Subject: New 40x oil objective

We make upright and inverted microscopes for pathology and cell biology labs. Customers ask for a 40x / 1.30 oil immersion objective that survives careless focusing. We expect to sell 3,000 a year. It is a premium product: image quality comes before cost, but it must suit steady batch production.

It goes into our existing turret, which has an M25 x 0.75 thread and takes at most 5 mm of it. The objective seats on the turret's face, and the specimen lies 60.06 mm from that face, within 0.05 mm. The stand has a 200 mm tube lens. Slides have a 0.17 mm coverslip, and the oil has an index of 1.515. Slide clips stand 2 mm above the slide and can come within 10 mm of the optical axis.

Neighbouring objectives leave room for 37 mm across. Mass should stay under 280 g. We want at least 0.15 mm between coverslip and objective in focus, and a flat, sharp image over a 22 mm field from blue to red (486 to 656 nm).

Users will drive the focus into the slide. For the first 1.5 mm of over-run the slide should feel no more than 10 N, whichever way up the stand is. If the drive goes on to 50 N, the objective must not be damaged. Afterwards the image must return within 0.02 mm sideways at the specimen, without resetting.

The front is wetted with immersion oil and cleaned with lens paper and anhydrous ethanol. The outside is wiped with 70% ethanol. Rooms run from 15 to 40 C.

We have a general precision shop for sheet, bar and moulded work, with assembly and test rooms. Outside firms do casting, plating, springs, rubber and optics.

The designer's answer:

**What 40x and 1.30 fix**

With a 200 mm tube lens, 40x needs a focal length of 200 / 40 = 5 mm. The beam leaving the rear is 2 x 5 x 1.30 = 13 mm wide. In oil the light enters at up to arcsin(1.30 / 1.515) = 59 degrees to the axis. So the front lens must sit almost on the coverslip, and a user's focusing error ends in contact.

There are two load cases. In the first, the slide pushes the nose back by at least 1.5 mm at under 10 N, nose up or nose down. In the second, the drive goes on to 50 N and metal must carry it, not glass.

**Eight components in one column**

A ball-shaped front lens and a biconvex lens narrow the cone. A triplet and two doublets correct colour and spherical aberration. Two thick doublets, hollow toward each other across a 3.1 mm gap, flatten the field, and a last doublet finishes the colour correction. That makes 16 glass elements. The column is 53 mm long, within about 60 mm from turret face to specimen, so most of the mechanics must go around the optics.

**What gives way when the slide is hit**

A rigid objective leaves the slide to take the whole drive force, so something must retreat. Moving only the front lens is the lightest option, but the gap behind it is 0.2 mm. A 1.5 mm retreat would drive it into the second lens.

So all the optics move together in an inner barrel, and their spacing never changes. The barrel slides in the body for 2 mm, then its rear end lands on a step. That step lies almost over the mounting shoulder, so the 50 N passes straight into the turret.

The slide touches only the front cell's 8 mm metal tip. The glass sits 0.04 mm behind it. At 50 N the tip face, with its 5.2 mm hole, sees 50 / 29 mm² = 1.7 MPa. The force then runs through the outer rings of the lens cells to the retaining ring and barrel. The nose cap is only a cover.

**Spring force and a repeatable return**

The sliding group is estimated at 145 g, or 1.4 N. On an inverted stand the spring must hold that weight against the front stop. A 0.9 mm stainless wire spring, 19 mm across with 2.5 active coils, gives about 0.39 N/mm. It is 20 mm long free and 8.9 mm fitted, so the preload is 11.1 x 0.39 = 4.3 N, about three times the weight. At full stroke it is 13.1 x 0.39 = 5.1 N. Nose down, the slide also lifts the weight: 5.1 + 1.4 = 6.5 N, plus grease drag. The spring sits behind the optics, and its 17.2 mm inside diameter clears the 13 mm beam.

The barrel's two lands have 0.01 mm of play on diameter in a honed 27 mm bore. They bear over 41 mm, and the specimen is 14.7 mm beyond the bore's front end. The sideways range at the specimen is therefore 0.01 + 2 x 14.7 x 0.01 / 41 = 0.017 mm.

Body and barrel are both brass, so temperature hardly changes this play. A steel barrel would change it by about 27 x 8.5e-6 x 20 = 0.005 mm between 20 and 40 C, half the play.

An M1.6 screw in the barrel has its 3 mm head in a 3.2 mm slot. That limits turning to about 0.1 / 14 rad, or 0.4 degrees, each way.

**Centring glass to microns**

Lenses could drop straight into a stepped barrel. But cement needs 0.1 mm on diameter, so each lens could sit 0.05 mm off axis. Instead each of the seven rear components is cemented in its own brass cell, and the cell's outside and faces are then turned true to the lens's axis. Six cells and the front cell's flange fit the 20 mm barrel bore with 0.004 mm of play, at most 0.002 mm off centre. A retaining ring presses the stack against one ledge.

Two adjustments remain. Two spacers, 0.5 mm nominal, are selected by thickness to trim spherical aberration. The fifth component's cell is 0.2 mm smaller than the bore. It is nudged through three radial holes to cancel coma, then glued.

**Covering the holes, keeping oil out**

A one-piece outer body would leave the slot and adjusting holes open to oil and fingers. A separate sleeve, 33.5 mm across, goes on last and covers them. At the tip, oil-proof epoxy fills a groove 0.6 mm wide and 0.8 mm deep between cap and barrel, and cement closes the front cell to the cap. The moving gap between sleeve and nose stays open, 0.5 mm all round, because a wiping seal would add friction to the return.

The cap's cone keeps clear of slide clips. At 10 mm from the axis it is 2.6 mm behind the tip, so 2.98 mm above the slide in focus.

**Turned metal for 3,000 a year**

Casting would still leave every fit, thread and seat to be machined, and tooling would not pay at this number. Apart from the spring and the guide screw, the metal pieces are turned from bar or tube, mostly free-cutting C360 brass, which takes fine threads cleanly. Turning asks for run-out grooves at the threads and at the ends of honed bores.

The body's guide is bored with the body screwed on its own mount, which lines the optics up with the turret. Body, barrel and cap are chromed and the sleeve is nickel plated, with fits and threads masked. Cells, spacers and rings are blackened against stray light. The front cell is nickel silver, which stands oil and wiping without plating.

Lenses, the guide screw and the epoxy are bought. The spring is coiled to order.

**Assembly from the glass outward**

1. Cement each lens in its cell and turn the cell true.
2. Pile cells, spacers and front cell on a post, lower the barrel over them and fit the retaining ring.
3. Test, change spacers if needed, and lock the ring.
4. Screw in the nose cap and seal it.
5. Grease the barrel, slide it into the body from the front, and fit the guide screw through the slot.
6. Screw in the stop ring from the front, then the spring and rear stop from behind.
7. Set the focus distance with the stop ring, centre the fifth cell, and lock both.
8. Screw on the sleeve with locking lacquer.

**Check against the request**

- Turret fit: met. M25 x 0.75, 5 mm to the shoulder: just the limit, so its tolerance must run only minus.
- Face to specimen: met. 59.7 + 0.2 + 0.17 = 60.07 mm nominal, for 60.06 ± 0.05; the stop ring sets each one.
- Width: met, 33.5 of 37 mm.
- Mass: met, 247 of 280 g.
- 40x / 1.30: to be tested on the first lens sets, which are laid out for a 5.0 mm focal length.
- Gap to coverslip: met, 0.20 mm to metal and 0.24 mm to glass, for 0.15 mm.
- Slide clips: met, 2.98 mm at 10 mm from the axis, 2.78 mm at contact, over 2 mm clips.
- Flat, sharp 22 mm field: to be tested. Estimated error at the edge is 0.06 to 0.10 wave rms, partly above the usual 0.07 for a diffraction-limited image. The layout must be refined first, then tested from 486 to 656 nm.
- Over-run: 2 mm of travel, met. Force is 6.5 N plus drag; drag to be tested.
- 50 N: to be tested on complete objectives. Contact pressure at the tip is low, but the front cell's thin cone bends under this load; its stress and its cement's strain must be worked out before release.
- Return: met by calculation, 0.017 of 0.02 mm, if lapping keeps the play under 0.0116 mm; to be tested after repeated strokes.
- Oil, ethanol and 15 to 40 C: materials chosen for them; sealed joints to be tested.
- 3,000 a year: to be tested. The turned pieces suit batches, but each objective is also tested and centred by hand, and 7 x 3,000 = 21,000 cells are turned true; these hours need adding up.
- Cost: not costed.

**Weak spots still open**

- After 2 mm the spring no longer protects the slide, which may crack. Can the stand limit its drive? The buyer must be asked.
- About 18% of the pupil is lost at the edge of the 22 mm field; wider lenses are needed, or the buyer's consent.
- The dense glasses pass little below about 380 nm, and violet is less well corrected, so ultraviolet-excited dyes will suffer.
- Surplus oil can enter the open gap and must be wiped off before it runs inside and fouls the barrel's sliding fit. A non-rubbing oil guard is needed and isn't in the model yet.
- Gripping the objective by its nose loads the small guide screw, whose strength is still to be calculated.
- The wall between the mount's relief and the rear stop's thread relief is only 0.8 mm.

design.py (build123d, millimetres) builds the pieces and their assembly, and ends with product, the parts list, where each made piece names the folder of its shop programs. Its other words: bodies: what moves as one, the first standing still; joins: how the copies of a body hold; joints: a tree, each at 0 in the pose drawn; stops: copies that meet at the end of a range; springs: their two ends; order: each copy with the way it comes from, and how far; show: about six seconds of the product at work; part_of: the larger machine; in_place: wound, tied or threaded where it sits; yearly: how many are made in a year; spec: the ratings, loads, sizes and flows of such a product.

FILE: design.py
from collections import namedtuple
from math import copysign, sqrt

from build123d import *

# Names that end in _Z are heights above the thread's end; _D are diameters, _L lengths.
# Mount: M25 x 0.75 objective thread; 59.7 to the tip, then 0.2 of oil and a 0.17 coverslip
MOUNT_D, MOUNT_PITCH, MOUNT_L = 24.9, 0.75, 5
MOUNT_CHAMFER, MOUNT_RELIEF_D, MOUNT_RELIEF_L, SHOULDER_D = 0.5, 23.8, 1.2, 27.5
TIP_Z = MOUNT_L + 59.7
STROKE = 2

# Fits, and the fine threads that hold the pieces together
CELL_PLAY, SLIDE_PLAY = 0.004, 0.01  # on the diameter: cells turned, and lands lapped, to suit their honed bore
PLAY, CEMENT, CLEAR = 0.05, 0.1, 0.2  # on the diameter
UNDERCUT_L = 0.6  # where a honed bore ends
FINE, RELIEF_L, LEAD_IN, BREAK = 0.5, 1.1, 0.35, 0.15  # pitch, run-out, chamfers
SPARE_THREAD = 0.5  # beyond a ring or sleeve as it sits
NOTCH_W, NOTCH_DEPTH = 1.6, 0.8  # for a ring spanner

SLEEVE_D, SLEEVE_Z, SLEEVE_L = 33.5, 18.9, 39.7
RIM_D, MOUTH_D = 27.9, 26.8
SLEEVE_BORE, SLEEVE_NECK_D, MOUTH_L = 31.7, 30.5, 0.8
SLEEVE_THREAD, SLEEVE_THREAD_Z, SLEEVE_THREAD_L = 31, 46.5, 4

# Body
GRIP_D, GRIP_Z, COLLAR_L, COLLAR_BREAK = 30, 7.5, 0.7, 0.25
BODY_L, BODY_WAIST_D, BODY_FRONT_D, PILOT_L = 55.6, 29, 30.4, 2
GUIDE_D, THROAT_D, SLOT_W, SLOT_SPARE, ACCESS_D = 27, 20, 3.2, 0.5, 3

# Inner barrel
NOSE_D, NOSE_Z, NOSE_CHAMFER, JOINT_D = 25.8, 61, 0.55, 23
BARREL_Z, STOP_Z, BARREL_WAIST_D, CELL_D, CELL_LEAD_IN = 9, 52, 21.8, 20, 0.5
REAR_LAND_L, FRONT_LAND_L = 4.5, 11
LEDGE_Z, LEDGE_D = 56.4, 18.8  # the stack of cells bears on this ledge
CENTRING_D, CENTRING_Z, CENTRING_HOLES, CENTRED_CELL = 2, 33, 3, 5  # the cell that is nudged to cancel coma
CENTRING_ANGLES = [(k + 0.5) * 360 / CENTRING_HOLES for k in range(CENTRING_HOLES)]
BARREL_L = NOSE_Z - BARREL_Z

# Nose
GLASS_D, TIP_D, CONE_D, CONE_L = 5.2, 8, 21.8, 3
SEALANT_L, CAP_L, CAP_BORE, HOLE_L, INNER_CONE_L = 0.8, 7.5, 20, 0.8, 3.4
FRONT_NECK_D, FRONT_BORE, FRONT_WALL, FLANGE_L, SPACER_L = 18.5, 16.5, 1.1, 1.8, 0.5
BALL_D, BALL_LAND, FLANK_SLOPE = 9.1, 0.55, 0.8  # the front lens's ground flank
GUARD_L = 0.04  # glass and cap lie behind the front cell's tip, which alone meets the slide

# Rings, spring and guide screw
STOP_THREAD, STOP_RING_L = 28.5, 3.4
RING_THREAD, RING_Z, RING_L, RING_BORE, RING_SEAT = 24, 9.5, 3, 16, 1.2
REAR_THREAD, REAR_Z, REAR_L, REAR_FLOOR, APERTURE_D = 22, 0.2, 5.8, 1.6, 16
SPRING_D, WIRE_D, COILS, SPRING_FREE = 19, 0.9, 2.5, 20  # 0.39 N/mm, 4.3 N as fitted
SPRING_PLAY, STOP_PLAY = 0.8, 0.3  # on the diameter: spring in its pockets, nose in the stop ring
SCREW_D, SCREW_PITCH, SCREW_L = 1.6, 0.35, 2.5  # ISO 4762 M1.6 x 2.5
HEAD_D, HEAD_L, KEY_AF, SOCKET_L = 3, 1.6, 1.5, 0.9
SCREW_Z, SCREW_SEAT_R, SPOT_D = 43.5, 13.2, 3.2
SPRING_Z = REAR_Z + REAR_FLOOR
SPRING_L = RING_Z + RING_SEAT - SPRING_Z

# Optics, from the specimen on, ground to order: focal length 5.0 (40x behind a 200 tube lens), NA 1.30, pupil 13,
# for 0.24 of oil (1.515, Abbe number 42) ahead of the glass; blue and red share their focus and magnification.
GLASS = {  # indices at 656, 588 and 486 nm
    "S-FPL53": (1.43733, 1.43875, 1.44195), "S-FSL5": (1.48534, 1.48749, 1.49228), "S-FPL51": (1.49514, 1.49700, 1.50123),
    "S-NSL3": (1.51556, 1.51823, 1.52435), "S-FPM2": (1.59255, 1.59522, 1.60134), "N-KZFS11": (1.63324, 1.63775, 1.64828),
    "S-TIM25": (1.66661, 1.67270, 1.68756), "S-NBH8": (1.71437, 1.72047, 1.73512), "S-NBH57": (1.84204, 1.85025, 1.87034),
    "S-LAH71": (1.84259, 1.85026, 1.86893), "S-NBH56": (1.84488, 1.85478, 1.87935), "S-LAH58": (1.87656, 1.88300, 1.89822)}
# A radius is positive if its centre lies toward the image, None if flat.
Lens = namedtuple("Lens", "d clear radii thick glass grams")
LENSES = {
    1: Lens(BALL_D, (GLASS_D, BALL_D), (None, -3.64, -4.61), (0.3, 5.9), "S-NSL3 S-LAH58", 1.4),
    2: Lens(14, (13.8, 13.3), (71.8, -16.82), (3.1,), "S-TIM25", 1),
    3: Lens(14.8, (14.6, 14.1), (13.91, -11.65, 14.69, -28.1), (5.5, 1, 3.7), "S-FPL53 N-KZFS11 S-FPL51", 5.2),
    4: Lens(14.6, (14.4, 13.9), (99.8, 10.57, -12.27), (1, 6.1), "N-KZFS11 S-FPL53", 3.4),
    5: Lens(12.4, (12.2, 9.3), (9.1, -11.53, 22.9), (5.1, 1), "S-FPL53 S-NBH8", 2.2),
    6: Lens(9.2, (9, 5.2), (5.59, 89.3, 3.4), (3.1, 1.4), "S-FPM2 S-NBH56", 1.1),
    7: Lens(12.8, (5.3, 12.2), (-3.47, 14.84, -8.59), (2.5, 5.2), "S-LAH71 S-LAH58", 4.7),
    8: Lens(15.6, (12.6, 14.9), (-12, None, -15.88), (1, 2.8), "S-FSL5 S-NBH57", 2.4),
}
AIR = (0.2, 0.2, 0.2, 0.2, 0.2, 3.1, 0.2)  # between the components
VERTEX_Z = {n: TIP_Z - GUARD_L - sum(AIR[:n - 1]) - sum(sum(LENSES[k].thick) for k in range(1, n)) for n in LENSES}
FRONT, REAR = 0, 1

# Cells: rings that carry the stack's thrust past the glass, each with a web that holds its lens
CELLS, SPACED_CELL = range(2, 9), 5  # a second spacer lies ahead of this cell
FACE_Z = {2: LEDGE_Z - FLANGE_L - SPACER_L, 3: 51, 4: 44.5, 5: 36.5, 6: 29.5, 7: 24.7, 8: 17.4}  # their front faces
RECESS_D, BOND_L, STOP_L, EDGE = 17.5, 2.5, 0.4, 0.1
NECK_D, NECK_Z, FLARE_D, WEB_L = 16, 58, 14.4, 0.8  # cell 2 reaches into the front cell, clear of it


def turned(outside, inside):
    """The solid between two contours that run the same way along the axis."""
    with BuildPart() as piece:
        with BuildSketch(Plane.XZ):
            Polygon(*[(d / 2, z) for d, z in outside + inside[::-1]], align=None)
        revolve(axis=Axis.Z)
    return piece.part


def ring(d, bore, length, z=0):
    return turned([(d, z), (d, z + length)], [(bore, z), (bore, z + length)])


def relief(d, z, length=RELIEF_L):
    """The run-out groove of an inside thread or a honed bore, from z up."""
    return ring(d + CLEAR, d - 2, length, z)


def centring_places(z):
    return [Rot(Z=angle) * Pos(SLEEVE_D / 2, 0, z) * Rot(Y=90) for angle in CENTRING_ANGLES]


def notched(blank, z):
    """A threaded ring with two spanner notches across its face at z."""
    with BuildPart() as piece:
        add(blank)
        with Locations((0, 0, z)):
            Box(SLEEVE_D, NOTCH_W, 2 * NOTCH_DEPTH, mode=Mode.SUBTRACT)
    return piece.part


def threaded_outside(d, length):
    return [(d - 2 * LEAD_IN, 0), (d, LEAD_IN), (d, length - LEAD_IN), (d - 2 * LEAD_IN, length)]


# Body: the mount, the guide bore with the step that ends the stroke, three fine threads, and holes over the barrel's centring holes
COLLAR_Z, PILOT_D = SLEEVE_Z - COLLAR_L, SLEEVE_BORE - PLAY
BODY_REAR = [
    (MOUNT_D - 2 * MOUNT_CHAMFER, 0), (MOUNT_D, MOUNT_CHAMFER), (MOUNT_D, MOUNT_L), (SHOULDER_D, MOUNT_L),
    (GRIP_D, GRIP_Z), (GRIP_D, COLLAR_Z - (SLEEVE_D - GRIP_D) / 2), (SLEEVE_D, COLLAR_Z), (SLEEVE_D, SLEEVE_Z - COLLAR_BREAK)]
BODY_FRONT = [
    (SLEEVE_D - 2 * COLLAR_BREAK, SLEEVE_Z), (PILOT_D, SLEEVE_Z), (PILOT_D, SLEEVE_Z + PILOT_L),
    (BODY_WAIST_D, SLEEVE_Z + PILOT_L + (PILOT_D - BODY_WAIST_D) / 2),
    (BODY_WAIST_D, SLEEVE_THREAD_Z - (SLEEVE_THREAD - BODY_WAIST_D) / 2), (SLEEVE_THREAD, SLEEVE_THREAD_Z),
    (SLEEVE_THREAD, SLEEVE_THREAD_Z + SLEEVE_THREAD_L),
    (BODY_FRONT_D, SLEEVE_THREAD_Z + SLEEVE_THREAD_L + (SLEEVE_THREAD - BODY_FRONT_D) / 2),
    (BODY_FRONT_D, BODY_L - BREAK), (BODY_FRONT_D - 2 * BREAK, BODY_L)]
REAR_SEAT_Z, STEP_Z, STOP_RELIEF_Z = REAR_Z + REAR_L, BARREL_Z - STROKE, STOP_Z - SPARE_THREAD - RELIEF_L
BODY_REAR_BORE = [(REAR_THREAD, 0), (REAR_THREAD, REAR_SEAT_Z), (THROAT_D, REAR_SEAT_Z), (THROAT_D, STEP_Z)]
BODY_FRONT_BORE = [(GUIDE_D, STEP_Z), (GUIDE_D, STOP_RELIEF_Z), (STOP_THREAD, STOP_RELIEF_Z), (STOP_THREAD, BODY_L)]
SLOT_Z, SLOT_L = SCREW_Z - STROKE / 2, STROKE + 2 * SLOT_SPARE


def make_body():
    with BuildPart() as body:
        add(turned(BODY_REAR + BODY_FRONT, BODY_REAR_BORE + BODY_FRONT_BORE))
        add(ring(SHOULDER_D, MOUNT_RELIEF_D, MOUNT_RELIEF_L, MOUNT_L - MOUNT_RELIEF_L), mode=Mode.SUBTRACT)
        add(relief(REAR_THREAD, REAR_SEAT_Z - RELIEF_L), mode=Mode.SUBTRACT)
        add(relief(STOP_THREAD, STOP_RELIEF_Z), mode=Mode.SUBTRACT)
        add(relief(GUIDE_D, STEP_Z, UNDERCUT_L), mode=Mode.SUBTRACT)
        with Locations(centring_places(CENTRING_Z)):
            Hole(ACCESS_D / 2, depth=SLEEVE_D / 2)
        with BuildSketch(Plane.YZ), Locations((0, SLOT_Z)):
            SlotCenterToCenter(SLOT_L, SLOT_W, rotation=90)
        extrude(amount=SLEEVE_D, mode=Mode.SUBTRACT)
    return body.part


# Sleeve: slides over the body's pilot and is screwed down onto its collar
SLEEVE_THREAD_FROM = SLEEVE_THREAD_Z - SLEEVE_Z
SLEEVE_THREAD_TO = SLEEVE_THREAD_FROM + SLEEVE_THREAD_L + SPARE_THREAD
SLEEVE_OUTSIDE = [(SLEEVE_D - 2 * EDGE, 0), (SLEEVE_D, EDGE), (SLEEVE_D, SLEEVE_L - (SLEEVE_D - RIM_D) / 2), (RIM_D, SLEEVE_L)]
SLEEVE_INSIDE = [
    (SLEEVE_BORE + 2 * BREAK, 0), (SLEEVE_BORE, BREAK), (SLEEVE_BORE, SLEEVE_THREAD_FROM - LEAD_IN),
    (SLEEVE_THREAD, SLEEVE_THREAD_FROM), (SLEEVE_THREAD, SLEEVE_THREAD_TO + RELIEF_L), (SLEEVE_NECK_D, SLEEVE_THREAD_TO + RELIEF_L),
    (SLEEVE_NECK_D, SLEEVE_L - MOUTH_L - (SLEEVE_NECK_D - MOUTH_D) / 2), (MOUTH_D, SLEEVE_L - MOUTH_L), (MOUTH_D, SLEEVE_L)]


def make_sleeve():
    with BuildPart() as sleeve:
        add(turned(SLEEVE_OUTSIDE, SLEEVE_INSIDE))
        add(relief(SLEEVE_THREAD, SLEEVE_THREAD_TO), mode=Mode.SUBTRACT)
    return sleeve.part


# Inner barrel: two lands run in the body; the front one's shoulder meets the stop ring
LAND_D, LAND_TO = GUIDE_D - SLIDE_PLAY, STOP_Z - BARREL_Z
RAMP_L = (LAND_D - BARREL_WAIST_D) / 2
RING_SHOULDER, LEDGE, CAP_SEAT = RING_Z + RING_L + SPARE_THREAD - BARREL_Z, LEDGE_Z - BARREL_Z, TIP_Z - CAP_L - BARREL_Z
RING_THREAD_L = RING_SHOULDER - RELIEF_L
BARREL_SLIDE = [
    (LAND_D - 2 * LEAD_IN, 0), (LAND_D, LEAD_IN), (LAND_D, REAR_LAND_L), (BARREL_WAIST_D, REAR_LAND_L + RAMP_L),
    (BARREL_WAIST_D, LAND_TO - FRONT_LAND_L - RAMP_L), (LAND_D, LAND_TO - FRONT_LAND_L), (LAND_D, LAND_TO)]
BARREL_NOSE = [(NOSE_D, LAND_TO), (NOSE_D, BARREL_L - NOSE_CHAMFER), (NOSE_D - 2 * NOSE_CHAMFER, BARREL_L)]
BARREL_BORE = [
    (RING_THREAD, 0), (RING_THREAD, RING_SHOULDER), (CELL_D + CELL_LEAD_IN, RING_SHOULDER), (CELL_D, RING_SHOULDER + CELL_LEAD_IN),
    (CELL_D, LEDGE), (LEDGE_D, LEDGE), (LEDGE_D, CAP_SEAT)]
BARREL_MOUTH = [(JOINT_D, CAP_SEAT), (JOINT_D, BARREL_L)]


def make_inner_barrel():
    with BuildPart() as barrel:
        add(turned(BARREL_SLIDE + BARREL_NOSE, BARREL_BORE + BARREL_MOUTH))
        add(relief(RING_THREAD, RING_THREAD_L), mode=Mode.SUBTRACT)
        add(relief(CELL_D, LEDGE - UNDERCUT_L, UNDERCUT_L), mode=Mode.SUBTRACT)
        add(relief(JOINT_D, CAP_SEAT), mode=Mode.SUBTRACT)
        with Locations(Plane.YZ.offset(GUIDE_D / 2)), Locations((0, SCREW_Z - BARREL_Z)):
            CounterBoreHole(SCREW_D / 2, SPOT_D / 2, GUIDE_D / 2 - SCREW_SEAT_R, depth=GUIDE_D / 2)
        with Locations(centring_places(CENTRING_Z - BARREL_Z)):
            Hole(CENTRING_D / 2, depth=SLEEVE_D / 2)
    return barrel.part


# Nose cap and front cell have their origin in the tip. The cap is only a cover: it carries no load and centres nothing.
CAP_NECK, CAP_HOLE = NOSE_Z - SEALANT_L - TIP_Z, TIP_D + CLEAR
CAP_THREAD = [(JOINT_D - 2 * LEAD_IN, -CAP_L), (JOINT_D, LEAD_IN - CAP_L), (JOINT_D, CAP_NECK)]
CAP_CONE = [(CONE_D, CAP_NECK), (CONE_D, -CONE_L), (CAP_HOLE, -GUARD_L)]
CAP_INSIDE = [(CAP_BORE, -CAP_L), (CAP_BORE, -HOLE_L - INNER_CONE_L), (CAP_HOLE, -HOLE_L), (CAP_HOLE, -GUARD_L)]


def make_nose_cap():
    return turned(CAP_THREAD + CAP_CONE, CAP_INSIDE)


def make_sealant():
    return ring(JOINT_D, CONE_D, SEALANT_L)


def under_cap(d):
    return d, -HOLE_L - BREAK - INNER_CONE_L * (d - CAP_HOLE) / (CAP_BORE - CAP_HOLE)


def flank(d):
    """The cone on which the front lens beds."""
    return d, -BALL_LAND - FLANK_SLOPE * (d - GLASS_D) / 2


def land(d, front, rear):
    """The outside of a cell, chamfered at both ends."""
    return [(d - 2 * BREAK, front), (d, front - BREAK), (d, rear + BREAK), (d - 2 * BREAK, rear)]


# The front cell's flange fits the barrel's bore like any other cell, and lies flat on the ledge
FIT_D, FLANGE, BALL_SEAT = CELL_D - CELL_PLAY, LEDGE_Z - TIP_Z, flank(BALL_D + CEMENT)
FRONT_CELL_NOSE = [(TIP_D, 0), under_cap(TIP_D), under_cap(FRONT_NECK_D), (FRONT_NECK_D, FLANGE)]
FRONT_CELL_OUTSIDE = FRONT_CELL_NOSE + land(FIT_D, FLANGE, FLANGE - FLANGE_L)
FRONT_CELL_INSIDE = [
    (GLASS_D, 0), flank(GLASS_D), BALL_SEAT, (BALL_SEAT[0], BALL_SEAT[1] - STOP_L),
    (FRONT_BORE, under_cap(FRONT_BORE)[1] - FRONT_WALL), (FRONT_BORE, FLANGE - FLANGE_L)]


def make_front_cell():
    return turned(FRONT_CELL_OUTSIDE, FRONT_CELL_INSIDE)


# Lenses and their cells have their origin in the lens's front vertex
def hollow(n, side):
    return (LENSES[n].radii[-side] > 0) == (side == REAR)


def face(n, side, d):
    """Height of a face of lens n at diameter d, from its front vertex; hollow faces have a flat rim."""
    lens = LENSES[n]
    radius = lens.radii[-side]
    if hollow(n, side):
        d = min(d, lens.clear[side])
    return -side * sum(lens.thick) - radius + copysign(sqrt(radius ** 2 - d ** 2 / 4), radius)


def bevel(n, side):
    """Where the bevel of lens n leaves its face, and where it meets its rim."""
    d = LENSES[n].d
    z = face(n, side, d - 2 * EDGE)
    drop = max(EDGE, abs(face(n, side, d) - z))
    return (d - 2 * EDGE, z), (d, z + (drop if side == REAR else -drop))


def make_front_lens():
    cone = [(d / 2, z + GUARD_L) for d, z in (flank(BALL_D), flank(GLASS_D - CEMENT))]
    pole, rim = (0, face(1, REAR, 0)), (BALL_D / 2, face(1, REAR, BALL_D))
    with BuildPart() as lens:
        with BuildSketch(Plane.XZ):
            with BuildLine():
                Polyline(rim, *cone, (cone[-1][0], 0), (0, 0), pole)
                RadiusArc(pole, rim, LENSES[1].radii[-1])
            make_face()
        revolve(axis=Axis.Z)
    return lens.part


def make_lens(n):
    """A single or a cemented lens: two spherical faces and a bevelled rim."""
    with BuildPart() as lens:
        with BuildSketch(Plane.XZ):
            with BuildLine():
                rim = []
                for side in (FRONT, REAR):
                    (d, z), (rim_d, rim_z) = bevel(n, side)
                    flat = hollow(n, side)
                    polished = LENSES[n].clear[side] if flat else d
                    ThreePointArc(*[(k * polished / 4, face(n, side, k * polished / 2)) for k in range(3)])
                    rim.append([(polished / 2, z)] * flat + [(d / 2, z), (rim_d / 2, rim_z)])
                Polyline(*rim[FRONT], *rim[REAR][::-1])
                Line((0, 0), (0, face(n, REAR, 0)))
            make_face()
        revolve(axis=Axis.Z)
    return lens.part


def cell_contours(n):
    """A cell from its front on: the outside, the lens's seat up to its stop, and the flare behind it."""
    bore, clear = LENSES[n].d + CEMENT, LENSES[n].clear[REAR]
    seat_z, stop_z = face(n, REAR, bore), face(n, REAR, clear)
    front = FACE_Z[n] - VERTEX_Z[n]
    rear = FACE_Z.get(n + 1, RING_Z + RING_L) + SPACER_L * (n + 1 == SPACED_CELL) - VERTEX_Z[n]
    outside = land(CELL_D - CLEAR if n == CENTRED_CELL else FIT_D, front, rear)
    seat = [(bore, seat_z), (clear, stop_z), (clear, stop_z - STOP_L)]
    if n == 2:
        top, web = NECK_Z - VERTEX_Z[n], front - WEB_L
        return [(NECK_D, top), (NECK_D, front), *outside], [(bore, top), *seat], [(FLARE_D, web), (RECESS_D, web), (RECESS_D, rear)]
    return outside, [(RECESS_D, front), (RECESS_D, seat_z + BOND_L), (bore, seat_z + BOND_L), *seat], [(RECESS_D, rear)]


def make_lens_cell(n):
    outside, seat, flare = cell_contours(n)
    return turned(outside, seat + flare)


# Two spacers, selected by thickness, trim spherical aberration
SPACER_D = CELL_D - CLEAR


def make_spacer():
    return ring(SPACER_D, FRONT_BORE, SPACER_L)


def make_second_spacer():
    return ring(SPACER_D, RECESS_D, SPACER_L)


# Threaded rings; the spring lies in a pocket of the retaining ring and one of the rear stop
POCKET_D, STOP_BORE = SPRING_D + SPRING_PLAY, NOSE_D + STOP_PLAY
RING_INSIDE = [(POCKET_D, 0), (POCKET_D, RING_SEAT), (RING_BORE, RING_SEAT), (RING_BORE, RING_L)]
REAR_INSIDE = [(APERTURE_D, 0), (APERTURE_D, REAR_FLOOR), (POCKET_D, REAR_FLOOR), (POCKET_D, REAR_L)]
STOP_INSIDE = [(STOP_BORE, 0), (STOP_BORE, STOP_RING_L)]


def make_retaining_ring():
    return notched(turned(threaded_outside(RING_THREAD, RING_L), RING_INSIDE), 0)


def make_rear_stop():
    return notched(turned(threaded_outside(REAR_THREAD, REAR_L), REAR_INSIDE), 0)


def make_stop_ring():
    return notched(turned(threaded_outside(STOP_THREAD, STOP_RING_L), STOP_INSIDE), STOP_RING_L)


def make_spring():
    return ring(SPRING_D, SPRING_D - 2 * WIRE_D, SPRING_L)


def make_guide_screw():
    """Its origin is under the head, which runs in the body's slot."""
    with BuildPart() as screw:
        Cylinder(SCREW_D / 2, SCREW_L, align=(Align.CENTER, Align.CENTER, Align.MAX))
        Cylinder(HEAD_D / 2, HEAD_L, align=(Align.CENTER, Align.CENTER, Align.MIN))
        with BuildSketch(Plane.XY.offset(HEAD_L)):
            RegularPolygon(KEY_AF / 2, 6, major_radius=False)
        extrude(amount=-SOCKET_L, mode=Mode.SUBTRACT)
    return screw.part


if __name__ == "__main__":
    assembly = Compound(children=[
        Location() * make_body(),  # Body-1
        Pos(Z=SLEEVE_Z) * make_sleeve(),  # Sleeve-1
        Pos(Z=STOP_Z) * make_stop_ring(),  # Stop ring-1
        Pos(Z=REAR_Z) * make_rear_stop(),  # Rear stop-1
        Pos(Z=SPRING_Z) * make_spring(),  # Spring-1
        Pos(Z=BARREL_Z) * make_inner_barrel(),  # Inner barrel-1
        Pos(SCREW_SEAT_R, 0, SCREW_Z) * Rot(Y=90) * make_guide_screw(),  # Guide screw-1
        Pos(Z=TIP_Z) * make_nose_cap(),  # Nose cap-1
        Pos(Z=NOSE_Z - SEALANT_L) * make_sealant(),  # Sealant-1
        Pos(Z=TIP_Z) * make_front_cell(),  # Front cell-1
        Pos(Z=VERTEX_Z[1]) * make_front_lens(),  # Front lens-1
        Pos(Z=FACE_Z[2]) * make_spacer(),  # Spacer-1
        Pos(Z=VERTEX_Z[2]) * make_lens_cell(2),  # Lens cell 2-1
        Pos(Z=VERTEX_Z[2]) * make_lens(2),  # Lens 2-1
        Pos(Z=VERTEX_Z[3]) * make_lens_cell(3),  # Lens cell 3-1
        Pos(Z=VERTEX_Z[3]) * make_lens(3),  # Lens 3-1
        Pos(Z=VERTEX_Z[4]) * make_lens_cell(4),  # Lens cell 4-1
        Pos(Z=VERTEX_Z[4]) * make_lens(4),  # Lens 4-1
        Pos(Z=FACE_Z[SPACED_CELL]) * make_second_spacer(),  # Second spacer-1
        Pos(Z=VERTEX_Z[5]) * make_lens_cell(5),  # Lens cell 5-1
        Pos(Z=VERTEX_Z[5]) * make_lens(5),  # Lens 5-1
        Pos(Z=VERTEX_Z[6]) * make_lens_cell(6),  # Lens cell 6-1
        Pos(Z=VERTEX_Z[6]) * make_lens(6),  # Lens 6-1
        Pos(Z=VERTEX_Z[7]) * make_lens_cell(7),  # Lens cell 7-1
        Pos(Z=VERTEX_Z[7]) * make_lens(7),  # Lens 7-1
        Pos(Z=VERTEX_Z[8]) * make_lens_cell(8),  # Lens cell 8-1
        Pos(Z=VERTEX_Z[8]) * make_lens(8),  # Lens 8-1
        Pos(Z=RING_Z) * make_retaining_ring(),  # Retaining ring-1
    ])


def made(name, finish, *threads, material="brass C360", **more):
    return {name: {"folder": name.lower().replace(" ", "_"), "material": material, "finish": finish, "threads": list(threads), **more}}


def thread(male, d, z0, z1, pitch=FINE):
    return {"male": male, "d": d, "pitch": pitch, "from": [0, 0, z0], "to": [0, 0, z1]}


def optic(name, kind, n):
    glasses = ", ".join(f"{glass} ({GLASS[glass][1]})" for glass in LENSES[n].glass.split())
    return {name: {"bought": f"{kind} {LENSES[n].d} mm, coated, edge blackened, glass {glasses}", "material": "glass",
                   "finish": "clear", "grams": LENSES[n].grams}}


def put(name, way, travel=BODY_L):
    return {"put": [name], "from": way, "travel": travel}


UP, DOWN = [0, 0, 1], [0, 0, -1]
NOSE = ["Inner barrel-1", "Guide screw-1", "Nose cap-1", "Sealant-1", "Front cell-1", "Front lens-1", "Spacer-1", "Second spacer-1",
        *[f"Lens cell {n}-1" for n in CELLS], *[f"Lens {n}-1" for n in CELLS], "Retaining ring-1"]
SCREW_HOLE = {"male": False, "d": SCREW_D, "pitch": SCREW_PITCH,
              "from": [SCREW_SEAT_R, 0, SCREW_Z - BARREL_Z], "to": [CELL_D / 2, 0, SCREW_Z - BARREL_Z]}
HOLD_AT = [0, -GRIP_D / 2, (GRIP_Z + COLLAR_Z) / 2]
MOUNT_TURN = 360 * (MOUNT_L - MOUNT_CHAMFER) / MOUNT_PITCH
PRESS_AT = [0, -(TIP_D + CONE_D) / 4, TIP_Z - CONE_L / 2]

product = {
    "name": "40x/1.30 oil immersion microscope objective",
    "yearly": 3000,
    "part_of": "microscope",
    "pieces": {
        # threads and fits of the plated pieces are masked and stay bare brass; each has one finish
        **made("Body", "chrome", thread(True, MOUNT_D, 0, MOUNT_L - MOUNT_RELIEF_L, MOUNT_PITCH),
               thread(True, SLEEVE_THREAD, SLEEVE_THREAD_Z, SLEEVE_THREAD_Z + SLEEVE_THREAD_L),
               thread(False, REAR_THREAD, 0, REAR_SEAT_Z - RELIEF_L), thread(False, STOP_THREAD, STOP_RELIEF_Z + RELIEF_L, BODY_L)),
        **made("Sleeve", "#b0a397 satin nickel", thread(False, SLEEVE_THREAD, SLEEVE_THREAD_FROM, SLEEVE_THREAD_TO)),
        **made("Inner barrel", "chrome", thread(False, RING_THREAD, 0, RING_THREAD_L),
               thread(False, JOINT_D, CAP_SEAT + RELIEF_L, BARREL_L - SEALANT_L), SCREW_HOLE),
        **made("Nose cap", "chrome", thread(True, JOINT_D, -CAP_L, CAP_NECK)),
        **made("Front cell", "#bfb08e nickel silver", material="nickel silver", inside="black paint"),
        **{name: piece for n in CELLS for name, piece in made(f"Lens cell {n}", "blackened brass").items()},
        **made("Spacer", "blackened brass"),
        **made("Second spacer", "blackened brass"),
        **made("Retaining ring", "blackened brass", thread(True, RING_THREAD, 0, RING_L)),
        **made("Stop ring", "blackened brass", thread(True, STOP_THREAD, 0, STOP_RING_L)),
        **made("Rear stop", "blackened brass", thread(True, REAR_THREAD, 0, REAR_L)),
        **made("Spring", "stainless steel", material="stainless steel 304"),
        "Guide screw": {"bought": f"ISO4762 M{SCREW_D}x{SCREW_L}", "material": "stainless steel 304", "finish": "stainless steel"},
        **optic("Front lens", "ball lens with an embedded plano-convex lens", 1),
        **optic("Lens 2", "biconvex lens", 2),
        **optic("Lens 3", "cemented triplet lens", 3),
        **{name: piece for n in CELLS[2:] for name, piece in optic(f"Lens {n}", "cemented doublet lens", n).items()},
        "Sealant": {"bought": "oil-proof epoxy sealant", "material": "epoxy resin", "finish": "#dcd8c8 plastic"},
    },
    "bodies": {"mount": ["Body-1", "Sleeve-1", "Stop ring-1", "Rear stop-1"], "nose": NOSE},
    "joins": [
        ["Front lens-1", "Front cell-1", "glue"], ["Front cell-1", "Nose cap-1", "glue"],
        ["Sealant-1", "Nose cap-1", "glue"], ["Sealant-1", "Inner barrel-1", "glue"],
        # cement leaves the soft glasses free of strain; each cell is then turned true to its lens's optical axis
        *[[f"Lens {n}-1", f"Lens cell {n}-1", "glue"] for n in CELLS],
        [f"Lens cell {CENTRED_CELL}-1", "Inner barrel-1", "glue"],  # centred on the mount and glued through the holes, before the sleeve goes on
        # thread-locking lacquer: the stop ring keeps the parfocal setting, and the sleeve stays on when the objective is unscrewed by it
        ["Stop ring-1", "Body-1", "glue"], ["Sleeve-1", "Body-1", "glue"],
        ["Retaining ring-1", "Inner barrel-1", "glue"], ["Guide screw-1", "Inner barrel-1", "glue"]],
    # the slide is greased, and the guide screw leaves it under a degree of turn
    "joints": [{"name": "retract", "type": "slide", "on": "mount", "moves": "nose", "at": [0, 0, STOP_Z], "axis": DOWN, "range": [0, STROKE]}],
    "stops": [{"joint": "retract", "at": 0, "between": ["Inner barrel-1", "Stop ring-1"]},
              {"joint": "retract", "at": STROKE, "between": ["Inner barrel-1", "Body-1"]}],
    "springs": [{"copy": "Spring-1", "from": ["mount", [0, 0, SPRING_Z]], "to": ["nose", [0, 0, SPRING_Z + SPRING_L]]}],
    "order": [
        {"group": "front", "steps": [{"put": ["Front cell-1"]}, put("Front lens-1", DOWN)]},
        *[{"group": f"cell {n}", "steps": [{"put": [f"Lens cell {n}-1"]}, put(f"Lens {n}-1", UP)]} for n in CELLS],
        {"group": "stack", "steps": [  # piled on a post, so that the barrel goes over all the cells at once
            {"put": [f"@cell {CELLS[-1]}"]}, *[put(f"@cell {n}", UP) for n in CELLS[-2::-1] if n >= SPACED_CELL], put("Second spacer-1", UP),
            *[put(f"@cell {n}", UP) for n in CELLS[::-1] if n < SPACED_CELL], put("Spacer-1", UP), put("@front", UP)]},
        {"group": "optics", "steps": [  # the cap is run in with a rubber cup, and the sealant locks it
            {"put": ["@stack"]}, put("Inner barrel-1", UP), put("Retaining ring-1", DOWN), put("Nose cap-1", UP),
            {"put": ["Sealant-1"], "in_place": "poured"}]},
        {"put": ["Body-1"]}, put("@optics", UP), put("Guide screw-1", [1, 0, 0]), put("Stop ring-1", UP),
        put("Spring-1", DOWN), put("Rear stop-1", DOWN), put("Sleeve-1", UP)],
    "show": [{"move": {"retract": to}, "seconds": seconds} for to, seconds in ((STROKE, 2), (0, 1), (STROKE, 2), (0, 1))],
    "spec": {
        "size": [SLEEVE_D, SLEEVE_D, TIP_Z], "grams": 247,
        "mates": [["Body-1", "M25 objective"]],
        "wetted": ["Front lens-1", "Front cell-1", "Nose cap-1"], "meets": ["immersion oil", "ethanol"], "range_c": [15, 40],
        "work": [{"drive": "retract", "by": "finger", "out": "retract", "travel": STROKE}],
        "loads": [{"joint": "retract", "newtons": 50}],  # the focus driven on past the stroke
        "acts": [
            {"act": "lift", "mate": "storage case", "grip": "Sleeve-1", "at": [0, -SLEEVE_D / 2, SLEEVE_Z + SLEEVE_L / 2],
             "by": ["weight"], "curve": [[0, 2.4], [50, 2.4]], "source": "worked"},
            {"act": "screw into turret", "mate": "M25 nosepiece", "from": 0, "to": MOUNT_TURN, "grip": "Body-1", "at": HOLD_AT,
             "by": ["thread friction", "shoulder on the turret's face"], "source": "usual finger torque",
             "curve": [[0, 10], [MOUNT_TURN - 2, 10], [MOUNT_TURN, 300]]},
            {"act": "press nose", "joint": "retract", "from": 0, "to": STROKE, "grip": "Nose cap-1", "at": PRESS_AT,
             "hold": "Sleeve-1", "by": ["Spring-1", "grease"], "curve": [[0, 0], [0.02, 3], [STROKE, 3.8]], "source": "worked"},
            {"act": "wipe tip", "mate": "lens paper", "grip": "Front lens-1", "at": [0, 0, TIP_Z], "hold": "Sleeve-1",
             "by": ["paper on glass"], "curve": [[0, 0.3], [10, 0.3]], "source": "estimated"},
            {"act": "unscrew from turret", "mate": "M25 nosepiece", "from": MOUNT_TURN, "to": 0, "grip": "Body-1", "at": HOLD_AT,
             "by": ["thread friction", "shoulder on the turret's face"], "source": "usual finger torque",
             "curve": [[MOUNT_TURN, 200], [MOUNT_TURN - 2, 10], [0, 10]]}],
    },
}
